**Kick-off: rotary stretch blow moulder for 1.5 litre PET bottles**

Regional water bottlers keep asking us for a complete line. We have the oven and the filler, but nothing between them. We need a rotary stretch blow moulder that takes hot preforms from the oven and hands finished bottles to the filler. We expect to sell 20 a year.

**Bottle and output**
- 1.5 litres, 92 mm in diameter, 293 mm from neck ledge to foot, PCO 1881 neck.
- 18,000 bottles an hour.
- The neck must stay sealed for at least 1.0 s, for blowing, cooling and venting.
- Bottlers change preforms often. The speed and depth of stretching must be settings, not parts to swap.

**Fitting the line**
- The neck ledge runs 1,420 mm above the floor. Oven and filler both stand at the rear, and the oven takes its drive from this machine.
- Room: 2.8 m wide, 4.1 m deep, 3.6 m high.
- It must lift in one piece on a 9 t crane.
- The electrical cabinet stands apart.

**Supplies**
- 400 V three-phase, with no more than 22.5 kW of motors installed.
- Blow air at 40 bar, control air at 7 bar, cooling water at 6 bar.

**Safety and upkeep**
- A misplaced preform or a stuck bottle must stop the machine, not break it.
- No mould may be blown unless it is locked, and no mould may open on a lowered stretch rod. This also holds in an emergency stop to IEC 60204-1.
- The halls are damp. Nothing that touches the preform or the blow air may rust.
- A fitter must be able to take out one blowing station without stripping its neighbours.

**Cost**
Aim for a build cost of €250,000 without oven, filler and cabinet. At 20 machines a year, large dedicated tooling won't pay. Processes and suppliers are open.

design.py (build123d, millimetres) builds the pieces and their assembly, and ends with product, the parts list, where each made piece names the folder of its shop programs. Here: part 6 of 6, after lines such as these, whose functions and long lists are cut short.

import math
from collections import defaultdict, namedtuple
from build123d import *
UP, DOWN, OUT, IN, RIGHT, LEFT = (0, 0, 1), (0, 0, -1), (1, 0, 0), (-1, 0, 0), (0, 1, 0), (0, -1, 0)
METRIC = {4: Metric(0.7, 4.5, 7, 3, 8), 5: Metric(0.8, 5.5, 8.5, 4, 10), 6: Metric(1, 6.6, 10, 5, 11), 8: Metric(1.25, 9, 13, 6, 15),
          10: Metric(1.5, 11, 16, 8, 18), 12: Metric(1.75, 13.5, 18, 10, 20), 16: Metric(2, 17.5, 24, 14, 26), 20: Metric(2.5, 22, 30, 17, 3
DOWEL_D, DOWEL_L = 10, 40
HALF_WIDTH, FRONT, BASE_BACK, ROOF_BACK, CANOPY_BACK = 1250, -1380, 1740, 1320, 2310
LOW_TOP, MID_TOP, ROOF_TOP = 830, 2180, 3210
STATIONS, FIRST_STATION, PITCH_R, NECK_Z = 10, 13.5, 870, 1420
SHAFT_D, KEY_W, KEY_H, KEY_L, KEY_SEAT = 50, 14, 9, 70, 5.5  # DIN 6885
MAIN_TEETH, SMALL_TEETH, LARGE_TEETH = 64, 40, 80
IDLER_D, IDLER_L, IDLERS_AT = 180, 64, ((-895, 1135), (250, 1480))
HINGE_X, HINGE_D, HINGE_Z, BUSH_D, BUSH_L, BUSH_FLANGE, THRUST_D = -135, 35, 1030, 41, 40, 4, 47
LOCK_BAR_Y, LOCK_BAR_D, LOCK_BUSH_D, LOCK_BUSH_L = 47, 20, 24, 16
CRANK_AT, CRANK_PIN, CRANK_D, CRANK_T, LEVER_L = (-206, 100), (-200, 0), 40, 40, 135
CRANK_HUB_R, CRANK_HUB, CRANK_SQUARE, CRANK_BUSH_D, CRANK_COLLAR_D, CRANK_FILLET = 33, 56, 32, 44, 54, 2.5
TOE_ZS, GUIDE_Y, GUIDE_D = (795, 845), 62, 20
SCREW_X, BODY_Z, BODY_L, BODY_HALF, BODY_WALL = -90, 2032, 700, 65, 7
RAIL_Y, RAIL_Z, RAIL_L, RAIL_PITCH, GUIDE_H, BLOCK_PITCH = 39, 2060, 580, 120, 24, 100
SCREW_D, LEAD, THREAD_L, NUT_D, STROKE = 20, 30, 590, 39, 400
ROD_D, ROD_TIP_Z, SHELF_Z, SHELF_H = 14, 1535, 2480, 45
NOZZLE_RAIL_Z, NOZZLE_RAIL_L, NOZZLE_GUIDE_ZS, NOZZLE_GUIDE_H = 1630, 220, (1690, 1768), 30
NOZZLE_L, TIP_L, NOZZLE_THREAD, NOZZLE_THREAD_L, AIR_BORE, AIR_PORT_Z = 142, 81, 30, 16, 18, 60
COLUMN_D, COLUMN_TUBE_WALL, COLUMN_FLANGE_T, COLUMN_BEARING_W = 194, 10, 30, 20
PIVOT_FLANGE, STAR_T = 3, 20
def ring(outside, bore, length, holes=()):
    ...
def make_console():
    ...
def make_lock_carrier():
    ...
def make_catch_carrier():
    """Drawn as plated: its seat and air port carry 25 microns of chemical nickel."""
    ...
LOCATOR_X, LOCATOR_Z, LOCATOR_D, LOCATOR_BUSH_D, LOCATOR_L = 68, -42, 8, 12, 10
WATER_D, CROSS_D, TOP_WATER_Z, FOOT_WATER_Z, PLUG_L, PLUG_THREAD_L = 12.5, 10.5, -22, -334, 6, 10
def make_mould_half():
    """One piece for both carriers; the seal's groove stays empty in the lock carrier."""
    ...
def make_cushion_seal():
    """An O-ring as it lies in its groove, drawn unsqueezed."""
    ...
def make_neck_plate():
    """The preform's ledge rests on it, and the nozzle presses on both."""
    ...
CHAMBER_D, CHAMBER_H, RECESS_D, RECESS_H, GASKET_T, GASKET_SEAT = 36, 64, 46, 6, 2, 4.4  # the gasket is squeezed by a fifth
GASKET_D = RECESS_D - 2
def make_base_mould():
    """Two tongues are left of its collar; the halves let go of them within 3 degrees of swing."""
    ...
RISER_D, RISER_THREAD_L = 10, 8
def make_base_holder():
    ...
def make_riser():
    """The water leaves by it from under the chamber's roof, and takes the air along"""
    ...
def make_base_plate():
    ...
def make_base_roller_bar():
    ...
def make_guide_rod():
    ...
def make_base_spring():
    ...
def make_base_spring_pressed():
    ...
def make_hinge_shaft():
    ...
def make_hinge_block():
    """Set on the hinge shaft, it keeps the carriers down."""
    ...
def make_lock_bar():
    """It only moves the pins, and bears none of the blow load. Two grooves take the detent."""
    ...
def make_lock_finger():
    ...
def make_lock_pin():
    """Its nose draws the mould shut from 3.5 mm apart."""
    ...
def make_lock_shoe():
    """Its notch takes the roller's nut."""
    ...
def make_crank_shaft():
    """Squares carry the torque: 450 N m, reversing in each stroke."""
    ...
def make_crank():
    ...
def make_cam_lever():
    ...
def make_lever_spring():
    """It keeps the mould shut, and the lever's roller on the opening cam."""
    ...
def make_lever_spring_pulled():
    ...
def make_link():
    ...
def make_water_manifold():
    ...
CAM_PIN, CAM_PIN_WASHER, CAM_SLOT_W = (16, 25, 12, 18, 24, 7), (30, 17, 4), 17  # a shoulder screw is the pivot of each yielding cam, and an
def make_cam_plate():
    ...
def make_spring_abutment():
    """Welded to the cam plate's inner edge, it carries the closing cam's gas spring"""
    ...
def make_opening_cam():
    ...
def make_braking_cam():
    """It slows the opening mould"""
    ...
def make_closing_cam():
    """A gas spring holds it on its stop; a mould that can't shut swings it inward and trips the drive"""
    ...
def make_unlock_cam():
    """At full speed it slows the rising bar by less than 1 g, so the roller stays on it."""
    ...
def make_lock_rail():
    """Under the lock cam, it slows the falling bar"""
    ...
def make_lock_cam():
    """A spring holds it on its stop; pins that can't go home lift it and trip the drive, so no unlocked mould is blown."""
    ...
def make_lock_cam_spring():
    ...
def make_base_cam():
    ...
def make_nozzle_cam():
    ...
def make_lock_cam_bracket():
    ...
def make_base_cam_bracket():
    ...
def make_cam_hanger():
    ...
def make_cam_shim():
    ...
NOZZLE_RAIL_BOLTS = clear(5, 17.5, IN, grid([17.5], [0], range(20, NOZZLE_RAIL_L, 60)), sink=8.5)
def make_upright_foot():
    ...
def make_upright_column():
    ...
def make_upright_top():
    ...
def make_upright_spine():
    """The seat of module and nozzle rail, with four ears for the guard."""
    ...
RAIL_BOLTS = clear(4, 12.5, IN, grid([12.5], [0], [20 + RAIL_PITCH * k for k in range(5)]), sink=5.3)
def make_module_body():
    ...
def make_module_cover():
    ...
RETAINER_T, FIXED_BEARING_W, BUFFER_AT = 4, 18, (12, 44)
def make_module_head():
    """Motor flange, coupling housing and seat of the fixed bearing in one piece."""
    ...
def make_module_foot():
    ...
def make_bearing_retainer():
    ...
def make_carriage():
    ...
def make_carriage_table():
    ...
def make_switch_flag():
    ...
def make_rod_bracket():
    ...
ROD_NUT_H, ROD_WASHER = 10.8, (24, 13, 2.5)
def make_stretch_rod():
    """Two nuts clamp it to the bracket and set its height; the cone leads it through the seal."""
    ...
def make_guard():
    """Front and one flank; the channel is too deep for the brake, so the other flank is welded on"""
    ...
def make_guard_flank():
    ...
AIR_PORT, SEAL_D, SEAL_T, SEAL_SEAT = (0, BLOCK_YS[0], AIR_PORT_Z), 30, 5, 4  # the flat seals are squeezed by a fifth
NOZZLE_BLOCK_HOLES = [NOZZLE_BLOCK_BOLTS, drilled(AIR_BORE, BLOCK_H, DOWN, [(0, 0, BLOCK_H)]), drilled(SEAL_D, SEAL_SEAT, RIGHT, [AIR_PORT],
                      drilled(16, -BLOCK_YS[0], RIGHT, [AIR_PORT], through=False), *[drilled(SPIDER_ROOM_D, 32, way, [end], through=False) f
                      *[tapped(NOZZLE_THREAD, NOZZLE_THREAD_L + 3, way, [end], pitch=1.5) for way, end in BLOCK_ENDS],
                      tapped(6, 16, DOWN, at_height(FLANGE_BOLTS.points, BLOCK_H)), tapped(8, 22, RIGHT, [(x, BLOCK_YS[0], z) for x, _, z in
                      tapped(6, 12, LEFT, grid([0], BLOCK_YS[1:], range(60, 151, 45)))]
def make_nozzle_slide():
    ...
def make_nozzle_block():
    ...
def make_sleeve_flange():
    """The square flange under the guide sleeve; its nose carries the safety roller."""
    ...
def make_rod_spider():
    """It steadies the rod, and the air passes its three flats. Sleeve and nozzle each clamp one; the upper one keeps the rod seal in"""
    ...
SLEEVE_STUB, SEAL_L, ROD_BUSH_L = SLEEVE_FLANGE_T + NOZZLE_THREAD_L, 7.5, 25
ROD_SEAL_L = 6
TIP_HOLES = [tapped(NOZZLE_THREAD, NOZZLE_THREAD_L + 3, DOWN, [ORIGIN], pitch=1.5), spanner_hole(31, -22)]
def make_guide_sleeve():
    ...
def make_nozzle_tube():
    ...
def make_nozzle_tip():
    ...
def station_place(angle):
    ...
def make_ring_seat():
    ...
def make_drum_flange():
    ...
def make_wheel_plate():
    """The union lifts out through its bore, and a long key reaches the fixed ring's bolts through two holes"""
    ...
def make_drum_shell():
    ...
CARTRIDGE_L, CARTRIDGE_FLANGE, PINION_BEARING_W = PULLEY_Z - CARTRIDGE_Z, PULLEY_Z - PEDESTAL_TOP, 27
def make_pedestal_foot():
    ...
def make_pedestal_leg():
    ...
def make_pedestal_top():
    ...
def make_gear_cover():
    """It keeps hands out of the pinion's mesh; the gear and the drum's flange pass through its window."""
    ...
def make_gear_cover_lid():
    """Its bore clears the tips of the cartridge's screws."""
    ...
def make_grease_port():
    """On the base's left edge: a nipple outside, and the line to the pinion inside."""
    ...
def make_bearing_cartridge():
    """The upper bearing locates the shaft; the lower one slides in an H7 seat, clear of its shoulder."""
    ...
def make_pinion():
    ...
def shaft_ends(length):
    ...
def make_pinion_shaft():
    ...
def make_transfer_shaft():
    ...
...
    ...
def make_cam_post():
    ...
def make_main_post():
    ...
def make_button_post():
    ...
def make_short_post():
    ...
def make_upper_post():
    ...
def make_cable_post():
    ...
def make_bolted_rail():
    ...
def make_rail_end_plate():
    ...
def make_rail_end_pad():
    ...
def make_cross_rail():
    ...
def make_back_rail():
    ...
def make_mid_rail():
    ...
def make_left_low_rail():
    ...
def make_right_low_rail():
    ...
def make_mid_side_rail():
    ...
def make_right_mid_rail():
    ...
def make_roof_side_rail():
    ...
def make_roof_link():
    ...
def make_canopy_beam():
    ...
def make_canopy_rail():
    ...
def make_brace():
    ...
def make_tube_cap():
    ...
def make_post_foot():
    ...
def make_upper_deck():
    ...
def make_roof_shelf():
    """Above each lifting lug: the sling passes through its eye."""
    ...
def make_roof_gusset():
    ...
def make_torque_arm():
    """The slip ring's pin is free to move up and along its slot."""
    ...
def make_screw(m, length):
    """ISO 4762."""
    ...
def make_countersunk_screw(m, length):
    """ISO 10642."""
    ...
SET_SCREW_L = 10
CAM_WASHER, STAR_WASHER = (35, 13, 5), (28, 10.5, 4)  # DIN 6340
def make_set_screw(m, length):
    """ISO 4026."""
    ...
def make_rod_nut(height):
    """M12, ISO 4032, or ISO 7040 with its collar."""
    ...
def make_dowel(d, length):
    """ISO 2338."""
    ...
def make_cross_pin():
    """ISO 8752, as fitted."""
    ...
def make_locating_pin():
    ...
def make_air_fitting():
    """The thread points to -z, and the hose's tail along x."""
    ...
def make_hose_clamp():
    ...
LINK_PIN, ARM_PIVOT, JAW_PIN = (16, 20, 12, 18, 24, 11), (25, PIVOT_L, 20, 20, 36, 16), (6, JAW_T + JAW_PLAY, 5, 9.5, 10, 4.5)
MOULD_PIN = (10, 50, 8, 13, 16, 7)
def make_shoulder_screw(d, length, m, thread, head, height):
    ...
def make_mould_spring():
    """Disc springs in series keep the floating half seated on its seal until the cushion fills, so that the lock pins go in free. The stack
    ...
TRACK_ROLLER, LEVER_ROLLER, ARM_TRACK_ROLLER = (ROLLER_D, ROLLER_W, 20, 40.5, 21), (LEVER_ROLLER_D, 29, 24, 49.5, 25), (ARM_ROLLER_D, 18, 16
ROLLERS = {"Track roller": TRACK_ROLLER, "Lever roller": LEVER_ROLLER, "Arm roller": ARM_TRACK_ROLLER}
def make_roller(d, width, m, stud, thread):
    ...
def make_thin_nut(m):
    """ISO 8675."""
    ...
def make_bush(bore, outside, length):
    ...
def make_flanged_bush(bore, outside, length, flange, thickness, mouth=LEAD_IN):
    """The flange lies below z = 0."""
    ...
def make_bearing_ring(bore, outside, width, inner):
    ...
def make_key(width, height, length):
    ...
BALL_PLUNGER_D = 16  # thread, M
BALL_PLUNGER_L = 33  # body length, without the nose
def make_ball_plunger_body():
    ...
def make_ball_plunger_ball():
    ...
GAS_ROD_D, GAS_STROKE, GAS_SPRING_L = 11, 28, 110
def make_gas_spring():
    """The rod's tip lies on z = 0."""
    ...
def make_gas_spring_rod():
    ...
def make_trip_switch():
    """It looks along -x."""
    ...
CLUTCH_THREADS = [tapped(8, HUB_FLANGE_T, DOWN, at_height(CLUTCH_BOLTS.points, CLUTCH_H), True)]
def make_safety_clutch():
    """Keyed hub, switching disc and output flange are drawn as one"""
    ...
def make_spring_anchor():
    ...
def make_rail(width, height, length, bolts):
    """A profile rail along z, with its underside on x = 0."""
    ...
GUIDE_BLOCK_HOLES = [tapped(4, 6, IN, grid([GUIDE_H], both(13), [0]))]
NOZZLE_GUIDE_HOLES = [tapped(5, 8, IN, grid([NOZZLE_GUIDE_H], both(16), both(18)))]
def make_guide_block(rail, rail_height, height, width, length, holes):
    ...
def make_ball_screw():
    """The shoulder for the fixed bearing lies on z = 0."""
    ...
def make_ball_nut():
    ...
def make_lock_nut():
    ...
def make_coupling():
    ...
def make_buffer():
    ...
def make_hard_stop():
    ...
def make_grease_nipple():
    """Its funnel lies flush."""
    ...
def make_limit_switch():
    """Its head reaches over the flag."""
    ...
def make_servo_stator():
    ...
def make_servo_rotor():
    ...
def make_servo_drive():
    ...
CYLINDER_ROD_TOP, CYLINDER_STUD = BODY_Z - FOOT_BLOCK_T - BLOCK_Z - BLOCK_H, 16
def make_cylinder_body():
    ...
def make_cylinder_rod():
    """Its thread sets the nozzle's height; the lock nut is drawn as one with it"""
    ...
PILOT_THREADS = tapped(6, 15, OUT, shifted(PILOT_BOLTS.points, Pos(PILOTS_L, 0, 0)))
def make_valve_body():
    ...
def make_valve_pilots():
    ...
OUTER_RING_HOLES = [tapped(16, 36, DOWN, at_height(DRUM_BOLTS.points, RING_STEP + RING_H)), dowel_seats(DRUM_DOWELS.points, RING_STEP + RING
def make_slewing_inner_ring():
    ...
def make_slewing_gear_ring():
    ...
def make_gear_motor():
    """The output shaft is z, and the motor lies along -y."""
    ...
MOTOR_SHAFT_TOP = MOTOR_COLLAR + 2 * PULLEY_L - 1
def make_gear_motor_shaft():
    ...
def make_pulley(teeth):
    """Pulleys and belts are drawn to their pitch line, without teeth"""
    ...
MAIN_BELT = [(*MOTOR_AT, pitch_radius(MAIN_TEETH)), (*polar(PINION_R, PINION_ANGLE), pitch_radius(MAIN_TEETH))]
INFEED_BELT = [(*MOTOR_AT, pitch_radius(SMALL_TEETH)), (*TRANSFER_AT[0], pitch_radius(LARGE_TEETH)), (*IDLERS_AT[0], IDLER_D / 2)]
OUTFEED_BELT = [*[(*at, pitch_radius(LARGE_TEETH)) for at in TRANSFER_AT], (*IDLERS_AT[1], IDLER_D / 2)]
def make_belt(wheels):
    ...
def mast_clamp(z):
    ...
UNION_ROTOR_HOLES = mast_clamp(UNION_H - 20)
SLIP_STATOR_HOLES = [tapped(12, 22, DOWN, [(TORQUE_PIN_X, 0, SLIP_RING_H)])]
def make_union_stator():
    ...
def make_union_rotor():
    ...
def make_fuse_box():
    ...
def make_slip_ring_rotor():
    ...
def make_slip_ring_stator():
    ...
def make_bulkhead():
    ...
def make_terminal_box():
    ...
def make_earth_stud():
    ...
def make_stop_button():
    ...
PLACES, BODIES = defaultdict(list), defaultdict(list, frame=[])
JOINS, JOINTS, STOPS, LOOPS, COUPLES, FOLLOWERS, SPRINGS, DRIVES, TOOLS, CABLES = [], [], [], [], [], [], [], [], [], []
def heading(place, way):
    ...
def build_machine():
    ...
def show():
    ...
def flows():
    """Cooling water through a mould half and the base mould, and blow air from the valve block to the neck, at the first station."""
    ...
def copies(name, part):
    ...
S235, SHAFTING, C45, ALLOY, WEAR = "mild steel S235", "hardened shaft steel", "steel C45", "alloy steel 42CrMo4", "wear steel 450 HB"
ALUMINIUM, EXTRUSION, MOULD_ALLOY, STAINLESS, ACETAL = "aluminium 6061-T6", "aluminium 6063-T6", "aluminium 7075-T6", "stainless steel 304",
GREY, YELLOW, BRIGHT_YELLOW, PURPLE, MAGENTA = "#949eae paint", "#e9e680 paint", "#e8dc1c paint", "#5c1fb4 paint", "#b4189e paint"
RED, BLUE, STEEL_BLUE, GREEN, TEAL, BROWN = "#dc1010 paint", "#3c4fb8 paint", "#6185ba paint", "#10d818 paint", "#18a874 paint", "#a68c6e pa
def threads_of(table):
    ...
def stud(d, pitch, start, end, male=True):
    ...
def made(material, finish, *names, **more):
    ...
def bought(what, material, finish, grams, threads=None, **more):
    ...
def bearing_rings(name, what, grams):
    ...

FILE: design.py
def parts_list():
    slewing = "four-point ball slewing bearing 650 x 996 x 90, outer gear module 6, 164 teeth, sealed"
    gear_motor = "helical bevel gear motor 7.5 kW 400 V 1450 rpm, gearbox 11:1, 540 N m, brake 80 N m, absolute encoder"
    servo = "AC servo motor 100 mm flange 1.5 kW 400 V 3000 rpm 4.8 N m, brake 8 N m, absolute encoder"
    ball_screw = "ball screw and nut 20 x 30, thread 590 long, 7 kN"
    module_rail, nozzle_rail = "profile rail 15 with two short blocks, 580 long, 5.4 kN", "profile rail 20 with two standard blocks, 220 long, 17.8 kN"
    cylinder = "compact air cylinder 63 x 35, cushioned, with lock nut and two 24 V position switches"
    union = "rotary union, 4 ways (air 40 bar, air 7 bar, water in and out), with distributor head and a fork for the stay"
    slip_ring = "slip ring 4 x 60 A 400 V, 4 x 20 A 24 V, real-time Ethernet"
    plunger = "ball plunger M16 x 33, socket, steel, 50 to 110 N"
    gas_spring = "nitrogen gas spring with threaded body M24 x 1.5, 30 stroke, 1700 N"
    idler = "belt tension roller 180 x 64 on an eccentric hub"  # the hub is drawn round its screw
    return {
        **made(S235, GREY, "Foot pad", "Side beam", "Side beam back", "Cross beam", "Base deck", "Bed plate", "Ring seat", "Lifting lug", "Cam post", "Main post", "Button post", "Short post", "Upper post",
               "Cross rail", "Back rail", "Mid rail", "Left low rail", "Right low rail", "Mid side rail", "Roof side rail", "Roof link", "Canopy beam", "Canopy rail", "Brace", "Tube cap", "Post foot", "Upper deck",
               "Roof shelf", "Roof gusset", "Torque arm", "Mast", "Short idler post", "Long idler post", "Beam cap", "Bed pad", "Deck pad", "Union stay", "Right mid rail", "Cable post",
               "Bolted rail", "Rail end plate", "Rail end pad", "Grease port"),
        **made(S235, YELLOW, "Drum flange", "Drum shell", "Wheel plate", "Table bottom", "Table top", "Table web", "Table side web", "Upright foot", "Upright column", "Upright top", "Upright spine"),
        **made(S235, BLUE, "Pedestal foot", "Pedestal leg", "Pedestal top", "Gear cover", "Gear cover lid", "Column foot", "Column tube", "Column head"),
        **made(S235, TEAL, "Lock cam bracket", "Base cam bracket", "Cam hanger", "Lock shoe"),
        **made(S235, BRIGHT_YELLOW, "Base plate", "Base roller bar", "Star plate", "Hinge block"),
        **made(S235, "blackened steel", "Pinion collar", "Pinion spacer", "Column spacer", "Shaft spacer", "Pulley spacer", "End washer"),
        **made(SHAFTING, "ground steel", "Pinion shaft", "Transfer shaft"), **made(C45, "ground steel", "Guide rod"),
        **made(C45, BLUE, "Bearing cartridge"), **made(C45, BRIGHT_YELLOW, "Crank", "Cam lever"), **made(C45, TEAL, "Link"),
        **made(ALLOY, "bright steel", "Pinion", "Hinge shaft", "Crank shaft", "Lock bar", "Lock pin"), **made(C45, "bright steel", "Lock finger"),
        **made(ALLOY, MAGENTA, "Lock carrier", "Catch carrier"), **made("ductile iron", PURPLE, "Console"),
        **made(ALLOY, RED, "Transfer cam"), **made(S235, RED, "Cam plate", "Spring abutment"),
        **made(WEAR, RED, "Opening cam", "Braking cam", "Closing cam", "Unlock cam", "Lock cam", "Lock rail", "Base cam", "Nozzle cam"),
        **made(MOULD_ALLOY, "#93a2ba anodised aluminium", "Mould half", "Base mould"), **made(EXTRUSION, "#55525c anodised aluminium", "Module body"), **made(EXTRUSION, "#8a8496 anodised aluminium", "Module cover"),
        **made(ALUMINIUM, "aluminium", "Module head", "Module foot", "Carriage", "Carriage table", "Rod bracket", "Pulley cap", "Hub cap", "Pivot housing", "Gripper arm", "Jaw holder"),
        **made(ALUMINIUM, "#a4a8e6 anodised aluminium", "Base holder"), **made(ALUMINIUM, BRIGHT_YELLOW, "Transfer hub"),
        **made(ALUMINIUM, "#2a3cd0 anodised aluminium", "Water manifold", "Nozzle slide", "Sleeve flange"),
        **made(ALUMINIUM, "#a68c6e anodised aluminium", "Nozzle block", threads=threads_of(NOZZLE_BLOCK_HOLES)),
        **made(STAINLESS, "stainless steel", "Gripper jaw", "Bearing retainer", "Stretch rod", "Cam shim", "Hub shim", "Neck plate"), **made(ACETAL, "white plastic", "Rod spider"),
        **made(STAINLESS, "stainless steel", "Guide sleeve", threads=stud(NOZZLE_THREAD, 1.5, -SLEEVE_STUB, -3)),
        **made(STAINLESS, "stainless steel", "Nozzle tube", threads=stud(NOZZLE_THREAD, 1.5, NOZZLE_THREAD_L, 3) + stud(NOZZLE_THREAD, 1.5, -NOZZLE_L - NOZZLE_THREAD_L, -NOZZLE_L - 3)),
        **made(STAINLESS, "stainless steel", "Nozzle tip", threads=threads_of(TIP_HOLES)),
        **made("steel DC01", STEEL_BLUE, "Guard", "Guard flank"), **made("steel DC01", "zinc steel", "Switch flag"), **made("spring steel", GREEN, "Base spring", "Base spring pressed"),
        **made("spring steel", "blackened steel", "Lever spring", "Lever spring pulled", "Lock cam spring"), **made(STAINLESS, "stainless steel", "Jaw spring"),

        "Slewing inner ring": bought(slewing, "bearing steel", "#c8821e paint", 103000),
        "Slewing gear ring": bought(slewing, "bearing steel", "#c8821e paint", 155000, threads_of(OUTER_RING_HOLES)),
        "Gear motor": bought(gear_motor, "cast iron", "#3e4646 paint", 118000),
        "Gear motor shaft": bought(gear_motor, "steel", "bright steel", 9000, threads_of(shaft_ends(MOTOR_SHAFT_TOP)[1:])),
        **{f"Pulley {teeth}": bought(f"timing pulley HTD 14M, {teeth} teeth, 55 mm belt, bore 50, keyway", "cast iron", GREEN, grams)
           for teeth, grams in ((SMALL_TEETH, 9000), (MAIN_TEETH, 20000), (LARGE_TEETH, 27000))},
        **{name: bought(f"timing belt HTD 14M, 14 mm pitch, 55 wide, endless, {length} long", "rubber", "black rubber", round(length * 0.55), flexible=True)
           for name, length in (("Main belt", 2800), ("Infeed belt", 2590), ("Outfeed belt", 3668))},
        "Idler hub": bought(idler, "steel", "bright steel", 1500), "Idler roller": bought(idler, "steel", GREEN, 4500),
        **bearing_rings("Bearing 6310", "ball bearing 6310-2RS, 50 x 110 x 27", 1080), **bearing_rings("Bearing 6210", "ball bearing 6210-2RS, 50 x 90 x 20", 460),
        **bearing_rings("Bearing pair 7002", "angular contact ball bearing pair 7002 DB, 15 x 32 x 18", 64), **bearing_rings("Bearing 6002", "ball bearing 6002-2RS, 15 x 32 x 9", 30),
        "Key 14x9x70": bought("parallel key DIN6885 A 14 x 9 x 70, steel C45", "steel", "bright steel", 66),
        "Rotary union stator": bought(union, "stainless steel", "stainless steel", 45000),
        "Rotary union rotor": bought(union, "stainless steel", "stainless steel", 60000, threads_of(UNION_ROTOR_HOLES)),
        "Slip ring stator": bought(slip_ring, "aluminium", "aluminium", 3500, threads_of(SLIP_STATOR_HOLES)),
        "Slip ring rotor": bought(slip_ring, "aluminium", "aluminium", 3000, threads_of(mast_clamp(20))),
        "Service bulkhead": bought("hose bulkhead flange, 2 x G3/4 and 2 x G1 1/4", "stainless steel", "stainless steel", 4200),
        "Terminal box": bought("terminal box 300 x 150 x 130 IP65 with glands and a 400 V 63 A supply socket", "steel", GREY, 3500),
        "Fuse box": bought("distribution box IP54 for a 60 mast: ten 3-pole 400 V 6 A breakers, ten 24 V 2 A fuses, Ethernet switch", "aluminium", "aluminium", 7500, threads_of(mast_clamp(20))),
        "Trip switch": bought("inductive switch 40 x 26 x 12, 24 V, changeover output, 4 mm range", "plastic", "black plastic", 30),
        "Safety clutch": bought("ball-detent safety clutch with long hub, bore 50, keyway, one engaged position, set to 150 N m", "steel", BRIGHT_YELLOW, 12500, threads_of(CLUTCH_THREADS)),
        "Gas spring": bought(gas_spring, "steel", "blackened steel", 190, stud(24, 1.5, GAS_STROKE, GAS_SPRING_L)), "Gas spring rod": bought(gas_spring, "steel", "bright steel", 45),
        "Earth stud": bought("earth stud M8 with nuts and ring terminal", "brass", "brass", 28, stud(8, 1.25, 0, -9)),
        "Stop button": bought("emergency stop button in a box 68 x 68 x 53, two channels, 24 V, with gland", "plastic", "red plastic", 190),
        "Servo motor": bought(servo, "aluminium", "#84828e paint", 5200), "Servo rotor": bought(servo, "steel", "bright steel", 1600),
        "Servo drive": bought("decentralised servo drive 400 V 6 A, 18 A peak, with safe stop 1, brake and valve outputs, IP65", "aluminium", YELLOW, 1700),
        "Ball screw": bought(ball_screw, "bearing steel", "bright steel", 1420, stud(SCREW_D, LEAD, 0, -THREAD_L) + stud(15, 1, FIXED_BEARING_W - 1, 30)),
        "Ball nut": bought(ball_screw, "bearing steel", "grey steel", 382, stud(SCREW_D, LEAD, 10, -37, male=False)),
        "Lock nut": bought("precision lock nut M15 x 1", "steel", "blackened steel", 22, stud(15, 1, 0, 10, male=False)),
        "Coupling": bought("disc coupling 40 x 56 with clamp hubs, bores 12 and 19, 20 N m", "aluminium", "aluminium", 160),
        "Module rail": bought(module_rail, "bearing steel", "ground steel", 725), "Module guide block": bought(module_rail, "bearing steel", "ground steel", 90, threads_of(GUIDE_BLOCK_HOLES)),
        "Nozzle rail": bought(nozzle_rail, "bearing steel", "ground steel", 490), "Nozzle guide block": bought(nozzle_rail, "bearing steel", "ground steel", 300, threads_of(NOZZLE_GUIDE_HOLES)),
        "Buffer": bought("rubber buffer 20 x 24, stud M6", "rubber", "black rubber", 15, stud(6, 1, 0, -10)),
        "Hard stop": bought("hardened rest button 10 x 22, stud M6", "steel", "blackened steel", 20, stud(6, 1, 0, -10)),
        "Grease nipple": bought("flush funnel grease nipple M6", "steel", "zinc steel", 1.3, stud(6, 1, 0, -7)),
        "Limit switch": bought("inductive limit switch M8 x 1, angled head, 24 V, range 4 mm", "brass", "black plastic", 25, [{"male": True, "d": 8, "pitch": 1, "from": [0, 0, 0], "to": [0, BODY_WALL, 0]}]),
        "Nozzle cylinder": bought(cylinder, "aluminium", "aluminium", 1250),
        "Nozzle cylinder rod": bought(cylinder, "stainless steel", "stainless steel", 300, stud(12, 1.25, CYLINDER_ROD_TOP, CYLINDER_ROD_TOP + CYLINDER_STUD)),
        "Valve block": bought("blow valve block 40 bar: pre-blow, blow, exhaust and mould cushion", "aluminium", BROWN, 2600, threads_of([PILOT_THREADS])),
        "Valve pilots": bought("supply plate for the blow valve block, 40 bar G3/4, with pilot valves 24 V 3 x 2 W, 5/2 nozzle valve, pressure transmitter and silencer", "aluminium", "aluminium", 2400),
        **{name: bought(f"stud track roller KR{d}, M{m} x 1.5", "bearing steel", finish, grams, stud(m, 1.5, thread - length, -length))
           for (name, (d, _, m, length, thread)), finish, grams in zip(ROLLERS.items(), (RED, RED, "bright steel"), (380, 780, 165))},
        **{f"Roller nut M{m}": bought(f"thin nut M{m} x 1.5 to ISO 8675, thread lock", "steel", "zinc steel", grams, stud(m, 1.5, 0, m / 2, male=False))
           for m, grams in ((16, 18), (20, 35), (24, 58))},
        "Hinge bush": bought("flanged bronze bush 35 x 41 x 44, self-lubricating", "bronze", "bronze", 150),
        "Crank bush": bought("flanged bronze bush 40 x 44 x 44, self-lubricating", "bronze", "bronze", 127),
        "Lock bush": bought("bronze bush 20 x 24 x 16, self-lubricating", "bronze", "bronze", 19),
        "Guide bush": bought("bronze bush 20 x 25 x 80, self-lubricating", "bronze", "bronze", 120),
        "Link bush": bought("bronze bush 16 x 20 x 16, self-lubricating", "bronze", "bronze", 15),
        "Rod bush": bought("bronze bush 14 x 18 x 25, self-lubricating", "bronze", "bronze", 21),
        "Pivot bush": bought("flanged bronze bush 25 x 30 x 28, self-lubricating", "bronze", "bronze", 62),
        "Rod seal": bought("rod seal 14 x 22 x 6, polyurethane, 40 bar", "TPU", "blue plastic", 2),
        **{name: bought("flat sealing ring 18 x 30 x 5, polyurethane", "TPU", "blue plastic", 3) for name in ("Neck seal", "Port seal")},
        "Base gasket": bought(f"flat gasket {CHAMBER_D} x {GASKET_D} x {GASKET_T}, EPDM", "rubber EPDM", "black rubber", 1),
        **{name: bought(f"precision shoulder screw {d} x {length:.0f}, M{m}, thread lock", "steel", "blackened steel", grams, stud(m, METRIC[m].pitch, 0, -thread))
           for name, (d, length, m, thread, *_), grams in (("Link pin", LINK_PIN, 80), ("Arm pivot", ARM_PIVOT, 630), ("Jaw pin", JAW_PIN, 5),
                                                           ("Cam pin", CAM_PIN, 78), ("Mould pin", MOULD_PIN, 46))},
        "Ball plunger body": bought(plunger, "mild steel", "blackened steel", 39.54, stud(BALL_PLUNGER_D, 2, -BALL_PLUNGER_L, 0)),
        "Ball plunger ball": bought(plunger, "hardened steel", "hardened steel", 4.087),
        "Cross pin": bought("slotted spring pin ISO 8752 6 x 30, heavy duty, 26 kN", "steel", "blackened steel", 4),
        "Cushion seal": bought("O-ring 222 x 4, NBR 80 Shore", "rubber NBR", "black rubber", 11),
        "Mould spring": bought("stack of 9 disc springs 20 x 10.2 x 1 in series, EN 16983, 13.95 long when free, 1000 N as fitted", "steel", "blackened steel", 16),
        "Air fitting": bought("swivel elbow M12 x 1.5 with hose tail, 40 bar, thread sealant", "brass", "brass", 130, stud(12, 1.5, 0, -12)),
        "Locating pin": bought("hardened locating pin 8 x 18 with taper nose", "steel", "bright steel", 6),
        "Locating bush": bought("hardened bush DIN 179 8.1 x 12 x 10", "steel", "bright steel", 5),
        "Riser": bought("bubbler tube 10 x 1.5 with thread M10 x 1, cut to length", "stainless steel", "stainless steel", 20, stud(RISER_D, 1, 0, -RISER_THREAD_L)),
        "Hose clamp": bought("twin pipe clamp DIN 3015-3, 2 x 10", "PP", "#10d818 plastic", 50),
        "Spring anchor": bought("anchor stud M8 x 40 for hooks", "steel", "zinc steel", 20, stud(8, 1.25, 0, -12)),
        **{name: bought(f"screw plug M{m} x 1.5 with thread sealant", "stainless steel", "stainless steel", grams, stud(m, 1.5, 0, -PLUG_L))
           for name, m, grams in (("Water plug", 12, 4), ("Bore plug", 14, 6))},
        "Dowel 10x40": {"bought": "ISO2338 10x40"}, "Jaw stop pin": {"bought": "ISO2338 6x24"}, "Rod nut": {"bought": "ISO7040 M12"},
        "Rod setting nut": {"bought": "ISO4032 M12"}, "Rod washer": {"bought": "ISO7089 M12"}, "Cam pin washer": bought("hardened washer 17 x 30 x 4", "steel", "blackened steel", 15),
        "Set screw M10x10": {"bought": "ISO4026 M10x10"}, "Cam washer": bought("hardened thick washer 13 x 35 x 5", "steel", "blackened steel", 32),
        "Star washer": bought("hardened thick washer 10.5 x 28 x 4", "steel", "blackened steel", 16), **{f"Countersunk screw {size}": {"bought": f"ISO10642 {size}"} for size in ("M5x16", "M10x35", "M12x60")},
        **{name: {"bought": name.replace("Screw", "ISO4762"), "finish": "zinc steel"} for name in PLACES if name.startswith("Screw M")},
    }


if __name__ == "__main__":
    order = build_machine()
    assembly = Compound(children=[
        *copies("Side beam", make_side_beam()),  # Side beam
        *copies("Side beam back", make_side_beam_back()),  # Side beam back
        *copies("Cross beam", make_cross_beam()),  # Cross beam
        *copies("Beam cap", make_beam_cap()),  # Beam cap
        *copies("Foot pad", make_foot_pad()),  # Foot pad
        *copies("Base deck", make_base_deck()),  # Base deck
        *copies("Bed plate", make_bed_plate()),  # Bed plate
        *copies("Ring seat", make_ring_seat()),  # Ring seat
        *copies("Union stay", make_union_stay()),  # Union stay
        *copies("Bed pad", make_bed_pad()),  # Bed pad
        *copies("Deck pad", make_deck_pad()),  # Deck pad
        *copies("Grease port", make_grease_port()),  # Grease port
        *copies("Cam post", make_cam_post()),  # Cam post
        *copies("Lifting lug", make_lifting_lug()),  # Lifting lug
        *copies("Main post", make_main_post()),  # Main post
        *copies("Short post", make_short_post()),  # Short post
        *copies("Brace", make_brace()),  # Brace
        *copies("Left low rail", make_left_low_rail()),  # Left low rail
        *copies("Tube cap", make_tube_cap()),  # Tube cap
        *copies("Mid side rail", make_mid_side_rail()),  # Mid side rail
        *copies("Right mid rail", make_right_mid_rail()),  # Right mid rail
        *copies("Button post", make_button_post()),  # Button post
        *copies("Right low rail", make_right_low_rail()),  # Right low rail
        *copies("Cross rail", make_cross_rail()),  # Cross rail
        *copies("Bolted rail", make_bolted_rail()),  # Bolted rail
        *copies("Rail end plate", make_rail_end_plate()),  # Rail end plate
        *copies("Rail end pad", make_rail_end_pad()),  # Rail end pad
        *copies("Back rail", make_back_rail()),  # Back rail
        *copies("Mid rail", make_mid_rail()),  # Mid rail
        *copies("Upper deck", make_upper_deck()),  # Upper deck
        *copies("Canopy beam", make_canopy_beam()),  # Canopy beam
        *copies("Canopy rail", make_canopy_rail()),  # Canopy rail
        *copies("Service bulkhead", make_bulkhead()),  # Service bulkhead
        *copies("Dowel 10x40", make_dowel(DOWEL_D, DOWEL_L)),  # Dowel 10x40
        *copies("Slewing inner ring", make_slewing_inner_ring()),  # Slewing inner ring
        *copies("Slewing gear ring", make_slewing_gear_ring()),  # Slewing gear ring
        *copies("Rotary union stator", make_union_stator()),  # Rotary union stator
        *copies("Rotary union rotor", make_union_rotor()),  # Rotary union rotor
        *copies("Drum flange", make_drum_flange()),  # Drum flange
        *copies("Drum shell", make_drum_shell()),  # Drum shell
        *copies("Wheel plate", make_wheel_plate()),  # Wheel plate
        *copies("Pedestal top", make_pedestal_top()),  # Pedestal top
        *copies("Pedestal leg", make_pedestal_leg()),  # Pedestal leg
        *copies("Pedestal foot", make_pedestal_foot()),  # Pedestal foot
        *copies("Bearing cartridge", make_bearing_cartridge()),  # Bearing cartridge
        *copies("Gear cover lid", make_gear_cover_lid()),  # Gear cover lid
        *copies("Gear cover", make_gear_cover()),  # Gear cover
        *copies("Bearing 6310 outer ring", make_bearing_ring(SHAFT_D, 110, PINION_BEARING_W, inner=False)),  # Bearing 6310 outer ring
        *copies("Bearing 6310 inner ring", make_bearing_ring(SHAFT_D, 110, PINION_BEARING_W, inner=True)),  # Bearing 6310 inner ring
        *copies("Pinion spacer", make_pinion_spacer()),  # Pinion spacer
        *copies("Pinion shaft", make_pinion_shaft()),  # Pinion shaft
        *copies("Pinion collar", make_pinion_collar()),  # Pinion collar
        *copies("Key 14x9x70", make_key(KEY_W, KEY_H, KEY_L)),  # Key 14x9x70
        *copies("Pinion", make_pinion()),  # Pinion
        *copies("End washer", make_end_washer()),  # End washer
        *copies("Pulley 64", make_pulley(MAIN_TEETH)),  # Pulley 64
        *copies("Gear motor", make_gear_motor()),  # Gear motor
        *copies("Gear motor shaft", make_gear_motor_shaft()),  # Gear motor shaft
        *copies("Pulley 40", make_pulley(SMALL_TEETH)),  # Pulley 40
        *copies("Pulley cap", make_pulley_cap()),  # Pulley cap
        *copies("Main belt", make_belt(MAIN_BELT)),  # Main belt
        *copies("Cam plate", make_cam_plate()),  # Cam plate
        *copies("Cam washer", ring(*CAM_WASHER)),  # Cam washer
        *copies("Opening cam", make_opening_cam()),  # Opening cam
        *copies("Countersunk screw M10x35", make_countersunk_screw(10, 35)),  # Countersunk screw M10x35
        *copies("Closing cam", make_closing_cam()),  # Closing cam
        *copies("Braking cam", make_braking_cam()),  # Braking cam
        *copies("Spring abutment", make_spring_abutment()),  # Spring abutment
        *copies("Gas spring", make_gas_spring()),  # Gas spring
        *copies("Gas spring rod", make_gas_spring_rod()),  # Gas spring rod
        *copies("Cam pin", make_shoulder_screw(*CAM_PIN)),  # Cam pin
        *copies("Cam pin washer", ring(*CAM_PIN_WASHER)),  # Cam pin washer
        *copies("Trip switch", make_trip_switch()),  # Trip switch
        *copies("Console", make_console()),  # Console
        *copies("Hinge bush", make_flanged_bush(HINGE_D, BUSH_D, BUSH_L, THRUST_D, BUSH_FLANGE)),  # Hinge bush
        *copies("Crank bush", make_flanged_bush(CRANK_D, CRANK_BUSH_D, BUSH_L, CRANK_COLLAR_D, BUSH_FLANGE, mouth=2)),  # Crank bush
        *copies("Guide bush", make_bush(GUIDE_D, 25, 80)),  # Guide bush
        *copies("Water manifold", make_water_manifold()),  # Water manifold
        *copies("Hose clamp", make_hose_clamp()),  # Hose clamp
        *copies("Base spring", make_base_spring()),  # Base spring
        *copies("Base plate", make_base_plate()),  # Base plate
        *copies("Base holder", make_base_holder()),  # Base holder
        *copies("Riser", make_riser()),  # Riser
        *copies("Base gasket", ring(GASKET_D, CHAMBER_D, GASKET_T)),  # Base gasket
        *copies("Base mould", make_base_mould()),  # Base mould
        *copies("Base roller bar", make_base_roller_bar()),  # Base roller bar
        *copies("Track roller", make_roller(*TRACK_ROLLER)),  # Track roller
        *copies("Roller nut M20", make_thin_nut(20)),  # Roller nut M20
        *copies("Guide rod", make_guide_rod()),  # Guide rod
        *copies("Crank shaft", make_crank_shaft()),  # Crank shaft
        *copies("Crank", make_crank()),  # Crank
        *copies("Cam lever", make_cam_lever()),  # Cam lever
        *copies("Spring anchor", make_spring_anchor()),  # Spring anchor
        *copies("Lever roller", make_roller(*LEVER_ROLLER)),  # Lever roller
        *copies("Roller nut M24", make_thin_nut(24)),  # Roller nut M24
        *copies("Set screw M10x10", make_set_screw(10, SET_SCREW_L)),  # Set screw M10x10
        *copies("Catch carrier", make_catch_carrier()),  # Catch carrier
        *copies("Mould half", make_mould_half()),  # Mould half
        *copies("Water plug", make_set_screw(12, PLUG_L)),  # Water plug
        *copies("Bore plug", make_set_screw(14, PLUG_L)),  # Bore plug
        *copies("Locating pin", make_locating_pin()),  # Locating pin
        *copies("Locating bush", ring(LOCATOR_BUSH_D, LOCATOR_D + 0.1, LOCATOR_L)),  # Locating bush
        *copies("Neck plate", make_neck_plate()),  # Neck plate
        *copies("Countersunk screw M5x16", make_countersunk_screw(5, 16)),  # Countersunk screw M5x16
        *copies("Cushion seal", make_cushion_seal()),  # Cushion seal
        *copies("Mould spring", make_mould_spring()),  # Mould spring
        *copies("Mould pin", make_shoulder_screw(*MOULD_PIN)),  # Mould pin
        *copies("Air fitting", make_air_fitting()),  # Air fitting
        *copies("Lock carrier", make_lock_carrier()),  # Lock carrier
        *copies("Hinge block", make_hinge_block()),  # Hinge block
        *copies("Hinge shaft", make_hinge_shaft()),  # Hinge shaft
        *copies("Lock bar", make_lock_bar()),  # Lock bar
        *copies("Lock shoe", make_lock_shoe()),  # Lock shoe
        *copies("Lock pin", make_lock_pin()),  # Lock pin
        *copies("Lock finger", make_lock_finger()),  # Lock finger
        *copies("Lock bush", make_bush(LOCK_BAR_D, LOCK_BUSH_D, LOCK_BUSH_L)),  # Lock bush
        *copies("Cross pin", make_cross_pin()),  # Cross pin
        *copies("Ball plunger body", make_ball_plunger_body()),  # Ball plunger body
        *copies("Ball plunger ball", make_ball_plunger_ball()),  # Ball plunger ball
        *copies("Lever spring", make_lever_spring()),  # Lever spring
        *copies("Link", make_link()),  # Link
        *copies("Link bush", make_bush(LINK_PIN[0], 20, 16)),  # Link bush
        *copies("Link pin", make_shoulder_screw(*LINK_PIN)),  # Link pin
        *copies("Upright foot", make_upright_foot()),  # Upright foot
        *copies("Upright column", make_upright_column()),  # Upright column
        *copies("Upright top", make_upright_top()),  # Upright top
        *copies("Upright spine", make_upright_spine()),  # Upright spine
        *copies("Servo drive", make_servo_drive()),  # Servo drive
        *copies("Module body", make_module_body()),  # Module body
        *copies("Module rail", make_rail(15, 12.5, RAIL_L, [RAIL_BOLTS])),  # Module rail
        *copies("Module guide block", make_guide_block(15, 12.5, GUIDE_H, 34, 40, GUIDE_BLOCK_HOLES)),  # Module guide block
        *copies("Carriage", make_carriage()),  # Carriage
        *copies("Grease nipple", make_grease_nipple()),  # Grease nipple
        *copies("Ball screw", make_ball_screw()),  # Ball screw
        *copies("Ball nut", make_ball_nut()),  # Ball nut
        *copies("Module head", make_module_head()),  # Module head
        *copies("Bearing pair 7002 outer ring", make_bearing_ring(15, 32, FIXED_BEARING_W, inner=False)),  # Bearing pair 7002 outer ring
        *copies("Bearing pair 7002 inner ring", make_bearing_ring(15, 32, FIXED_BEARING_W, inner=True)),  # Bearing pair 7002 inner ring
        *copies("Bearing retainer", make_bearing_retainer()),  # Bearing retainer
        *copies("Buffer", make_buffer()),  # Buffer
        *copies("Hard stop", make_hard_stop()),  # Hard stop
        *copies("Lock nut", make_lock_nut()),  # Lock nut
        *copies("Coupling", make_coupling()),  # Coupling
        *copies("Servo motor", make_servo_stator()),  # Servo motor
        *copies("Servo rotor", make_servo_rotor()),  # Servo rotor
        *copies("Module foot", make_module_foot()),  # Module foot
        *copies("Bearing 6002 outer ring", make_bearing_ring(15, 32, 9, inner=False)),  # Bearing 6002 outer ring
        *copies("Bearing 6002 inner ring", make_bearing_ring(15, 32, 9, inner=True)),  # Bearing 6002 inner ring
        *copies("Limit switch", make_limit_switch()),  # Limit switch
        *copies("Module cover", make_module_cover()),  # Module cover
        *copies("Carriage table", make_carriage_table()),  # Carriage table
        *copies("Switch flag", make_switch_flag()),  # Switch flag
        *copies("Rod bracket", make_rod_bracket()),  # Rod bracket
        *copies("Nozzle rail", make_rail(20, 17.5, NOZZLE_RAIL_L, [NOZZLE_RAIL_BOLTS])),  # Nozzle rail
        *copies("Nozzle guide block", make_guide_block(20, 17.5, NOZZLE_GUIDE_H, 44, 77, NOZZLE_GUIDE_HOLES)),  # Nozzle guide block
        *copies("Nozzle slide", make_nozzle_slide()),  # Nozzle slide
        *copies("Nozzle cylinder rod", make_cylinder_rod()),  # Nozzle cylinder rod
        *copies("Nozzle cylinder", make_cylinder_body()),  # Nozzle cylinder
        *copies("Nozzle block", make_nozzle_block()),  # Nozzle block
        *copies("Sleeve flange", make_sleeve_flange()),  # Sleeve flange
        *copies("Rod spider", make_rod_spider()),  # Rod spider
        *copies("Guide sleeve", make_guide_sleeve()),  # Guide sleeve
        *copies("Rod bush", make_bush(ROD_D, 18, ROD_BUSH_L)),  # Rod bush
        *copies("Rod seal", ring(22.4, ROD_D - 0.5, ROD_SEAL_L)),  # Rod seal
        *copies("Nozzle tube", make_nozzle_tube()),  # Nozzle tube
        *copies("Nozzle tip", make_nozzle_tip()),  # Nozzle tip
        *copies("Neck seal", ring(SEAL_D + 0.4, AIR_BORE, SEAL_T)),  # Neck seal
        *copies("Port seal", ring(SEAL_D, AIR_BORE, SEAL_T)),  # Port seal
        *copies("Valve block", make_valve_body()),  # Valve block
        *copies("Valve pilots", make_valve_pilots()),  # Valve pilots
        *copies("Stretch rod", make_stretch_rod()),  # Stretch rod
        *copies("Rod nut", make_rod_nut(14.4)),  # Rod nut
        *copies("Rod setting nut", make_rod_nut(ROD_NUT_H)),  # Rod setting nut
        *copies("Rod washer", ring(*ROD_WASHER)),  # Rod washer
        *copies("Guard", make_guard()),  # Guard
        *copies("Guard flank", make_guard_flank()),  # Guard flank
        *copies("Base spring pressed", make_base_spring_pressed()),  # Base spring pressed
        *copies("Lever spring pulled", make_lever_spring_pulled()),  # Lever spring pulled
        *copies("Nozzle cam", make_nozzle_cam()),  # Nozzle cam
        *copies("Cam hanger", make_cam_hanger()),  # Cam hanger
        *copies("Cam shim", make_cam_shim()),  # Cam shim
        *copies("Table bottom", make_table_bottom()),  # Table bottom
        *copies("Table web", make_table_web()),  # Table web
        *copies("Table side web", make_table_side_web()),  # Table side web
        *copies("Table top", make_table_top()),  # Table top
        *copies("Lock cam bracket", make_lock_cam_bracket()),  # Lock cam bracket
        *copies("Unlock cam", make_unlock_cam()),  # Unlock cam
        *copies("Lock cam", make_lock_cam()),  # Lock cam
        *copies("Lock rail", make_lock_rail()),  # Lock rail
        *copies("Lock cam spring", make_lock_cam_spring()),  # Lock cam spring
        *copies("Base cam bracket", make_base_cam_bracket()),  # Base cam bracket
        *copies("Base cam", make_base_cam()),  # Base cam
        *copies("Column foot", make_column_foot()),  # Column foot
        *copies("Column tube", make_column_tube()),  # Column tube
        *copies("Column head", make_column_head()),  # Column head
        *copies("Bearing 6210 outer ring", make_bearing_ring(SHAFT_D, 90, COLUMN_BEARING_W, inner=False)),  # Bearing 6210 outer ring
        *copies("Bearing 6210 inner ring", make_bearing_ring(SHAFT_D, 90, COLUMN_BEARING_W, inner=True)),  # Bearing 6210 inner ring
        *copies("Column spacer", make_column_spacer()),  # Column spacer
        *copies("Transfer cam", make_transfer_cam()),  # Transfer cam
        *copies("Countersunk screw M12x60", make_countersunk_screw(12, 60)),  # Countersunk screw M12x60
        *copies("Transfer shaft", make_transfer_shaft()),  # Transfer shaft
        *copies("Hub shim", make_hub_shim()),  # Hub shim
        *copies("Safety clutch", make_safety_clutch()),  # Safety clutch
        *copies("Transfer hub", make_transfer_hub()),  # Transfer hub
        *copies("Star plate", make_star_plate()),  # Star plate
        *copies("Star washer", ring(*STAR_WASHER)),  # Star washer
        *copies("Hub cap", make_hub_cap()),  # Hub cap
        *copies("Pivot housing", make_pivot_housing()),  # Pivot housing
        *copies("Pivot bush", make_flanged_bush(25, 30, 25, 38, PIVOT_FLANGE)),  # Pivot bush
        *copies("Gripper arm", make_gripper_arm()),  # Gripper arm
        *copies("Arm roller", make_roller(*ARM_TRACK_ROLLER)),  # Arm roller
        *copies("Roller nut M16", make_thin_nut(16)),  # Roller nut M16
        *copies("Jaw holder", make_jaw_holder()),  # Jaw holder
        *copies("Jaw stop pin", ring(6, 0, 24)),  # Jaw stop pin
        *copies("Gripper jaw", make_gripper_jaw()),  # Gripper jaw
        *copies("Jaw pin", make_shoulder_screw(*JAW_PIN)),  # Jaw pin
        *copies("Jaw spring", make_jaw_spring()),  # Jaw spring
        *copies("Arm pivot", make_shoulder_screw(*ARM_PIVOT)),  # Arm pivot
        *copies("Shaft spacer", make_shaft_spacer()),  # Shaft spacer
        *copies("Pulley 80", make_pulley(LARGE_TEETH)),  # Pulley 80
        *copies("Pulley spacer", make_pulley_spacer()),  # Pulley spacer
        *copies("Short idler post", make_short_idler_post()),  # Short idler post
        *copies("Idler hub", make_bearing_ring(17, IDLER_D, IDLER_L, inner=True)),  # Idler hub
        *copies("Idler roller", make_bearing_ring(17, IDLER_D, IDLER_L, inner=False)),  # Idler roller
        *copies("Long idler post", make_long_idler_post()),  # Long idler post
        *copies("Infeed belt", make_belt(INFEED_BELT)),  # Infeed belt
        *copies("Outfeed belt", make_belt(OUTFEED_BELT)),  # Outfeed belt
        *copies("Mast", make_mast()),  # Mast
        *copies("Fuse box", make_fuse_box()),  # Fuse box
        *copies("Slip ring stator", make_slip_ring_stator()),  # Slip ring stator
        *copies("Slip ring rotor", make_slip_ring_rotor()),  # Slip ring rotor
        *copies("Roof side rail", make_roof_side_rail()),  # Roof side rail
        *copies("Roof link", make_roof_link()),  # Roof link
        *copies("Torque arm", make_torque_arm()),  # Torque arm
        *copies("Roof shelf", make_roof_shelf()),  # Roof shelf
        *copies("Roof gusset", make_roof_gusset()),  # Roof gusset
        *copies("Upper post", make_upper_post()),  # Upper post
        *copies("Cable post", make_cable_post()),  # Cable post
        *copies("Post foot", make_post_foot()),  # Post foot
        *copies("Terminal box", make_terminal_box()),  # Terminal box
        *copies("Stop button", make_stop_button()),  # Stop button
        *copies("Earth stud", make_earth_stud()),  # Earth stud
        *copies("Screw M4x8", make_screw(4, 8)),  # Screw M4x8
        *copies("Screw M4x12", make_screw(4, 12)),  # Screw M4x12
        *copies("Screw M4x16", make_screw(4, 16)),  # Screw M4x16
        *copies("Screw M4x20", make_screw(4, 20)),  # Screw M4x20
        *copies("Screw M4x40", make_screw(4, 40)),  # Screw M4x40
        *copies("Screw M5x16", make_screw(5, 16)),  # Screw M5x16
        *copies("Screw M5x20", make_screw(5, 20)),  # Screw M5x20
        *copies("Screw M5x50", make_screw(5, 50)),  # Screw M5x50
        *copies("Screw M6x16", make_screw(6, 16)),  # Screw M6x16
        *copies("Screw M6x20", make_screw(6, 20)),  # Screw M6x20
        *copies("Screw M6x25", make_screw(6, 25)),  # Screw M6x25
        *copies("Screw M6x30", make_screw(6, 30)),  # Screw M6x30
        *copies("Screw M6x35", make_screw(6, 35)),  # Screw M6x35

        *copies("Screw M6x60", make_screw(6, 60)),  # Screw M6x60
        *copies("Screw M6x70", make_screw(6, 70)),  # Screw M6x70
        *copies("Screw M6x120", make_screw(6, 120)),  # Screw M6x120
        *copies("Screw M8x16", make_screw(8, 16)),  # Screw M8x16
        *copies("Screw M8x20", make_screw(8, 20)),  # Screw M8x20
        *copies("Screw M8x25", make_screw(8, 25)),  # Screw M8x25
        *copies("Screw M8x35", make_screw(8, 35)),  # Screw M8x35
        *copies("Screw M8x45", make_screw(8, 45)),  # Screw M8x45
        *copies("Screw M8x55", make_screw(8, 55)),  # Screw M8x55
        *copies("Screw M8x80", make_screw(8, 80)),  # Screw M8x80
        *copies("Screw M8x90", make_screw(8, 90)),  # Screw M8x90
        *copies("Screw M8x100", make_screw(8, 100)),  # Screw M8x100
        *copies("Screw M10x35", make_screw(10, 35)),  # Screw M10x35
        *copies("Screw M10x40", make_screw(10, 40)),  # Screw M10x40
        *copies("Screw M12x35", make_screw(12, 35)),  # Screw M12x35
        *copies("Screw M12x40", make_screw(12, 40)),  # Screw M12x40
        *copies("Screw M12x50", make_screw(12, 50)),  # Screw M12x50
        *copies("Screw M12x80", make_screw(12, 80)),  # Screw M12x80
        *copies("Screw M16x20", make_screw(16, 20)),  # Screw M16x20
        *copies("Screw M16x40", make_screw(16, 40)),  # Screw M16x40
        *copies("Screw M16x50", make_screw(16, 50)),  # Screw M16x50
        *copies("Screw M16x60", make_screw(16, 60)),  # Screw M16x60
        *copies("Screw M16x90", make_screw(16, 90)),  # Screw M16x90
        *copies("Screw M16x160", make_screw(16, 160)),  # Screw M16x160
        *copies("Screw M16x250", make_screw(16, 250)),  # Screw M16x250
    ])

    product = {
        "name": "Rotary stretch blow moulder with ten servo linear modules",
        "yearly": 20,
        "pieces": parts_list(),
        "bodies": dict(BODIES),
        "joins": JOINS,
        "joints": JOINTS,
        "stops": STOPS,
        "loops": LOOPS,
        "couples": COUPLES,
        "followers": FOLLOWERS,
        "springs": SPRINGS,
        "drives": DRIVES,
        "tools": TOOLS,
        # The oven, the filler's wheel that takes the bottles, and the guard panels with their interlocked doors are added in the line
        # The cabinet stands apart, with the main switch and a breaker for each feed
        # 400 V 15 A (30 A peak) from the cabinet's inverter: terminal box, orange cable, gear motor. Its 24 V brake and its encoder: green cable.
        # 400 V 50 A, 24 V 20 A, the bus and two stop channels: terminal box, black hybrid cable up the frame, slip ring, fuse box on the mast.
        # From its 6 A breaker and 2 A fuse for each station, one orange 1.5 mm2 cable to the servo drive.
        # Each servo drive: motor (4.5 A, 14 A peak) and brake by the orange lead, encoder by the green one, two limit switches by 5 mm leads;
        # pilots, pressure transmitter and the nozzle's two position switches by the 7 mm lead.
        # The stop button on the right post (7 mm lead), and the trip switches of closing cam, lock cam and both safety clutches (5 mm leads), go to the terminal box.
        # Any of them, or a drive's fault, starts a stop of category 1 (IEC 60204-1): the blow air is vented, and the inverter brakes the wheel while rods and nozzles go up.
        # Only then, or after 1.5 s, is the torque taken off and do the brakes drop. On a power cut the braking wheel feeds the servo drives, and the 24 V is buffered.
        # Earth: terminal box to the stud on the base; each power cable has its earth core, and the slip ring a track for it.
        # Air at 40 and 7 bar, and water in and out: bulkhead, four hoses, rotary union, then hoses to every station: blow, pre-blow, pilots, and the water manifold.
        # One more hose takes blow air from each valve block to the cushion behind the mould.
        # Hoses end at their tapped ports; their screwed fittings, and the clips that hold cables to the frame, are left off
        "cables": CABLES,
        "order": order,
        "show": show(),
        "spec": {"size": [2 * HALF_WIDTH, CANOPY_BACK - FRONT, ROOF_TOP], "grams": 8000000, "volts": 400, "watts": 22500, "flows": flows(),
                 "loads": [{"in": "Nozzle tube-1", "bar": 40}, {"in": "Nozzle block-1", "bar": 40}, {"on": "Stretch rod-1", "newtons": 620, "way": list(UP)},
                           *[{"on": f"Lock pin-{k}", "newtons": 26500, "way": heading(station_place(FIRST_STATION), LEFT)} for k in (1, 2)]]},
    }
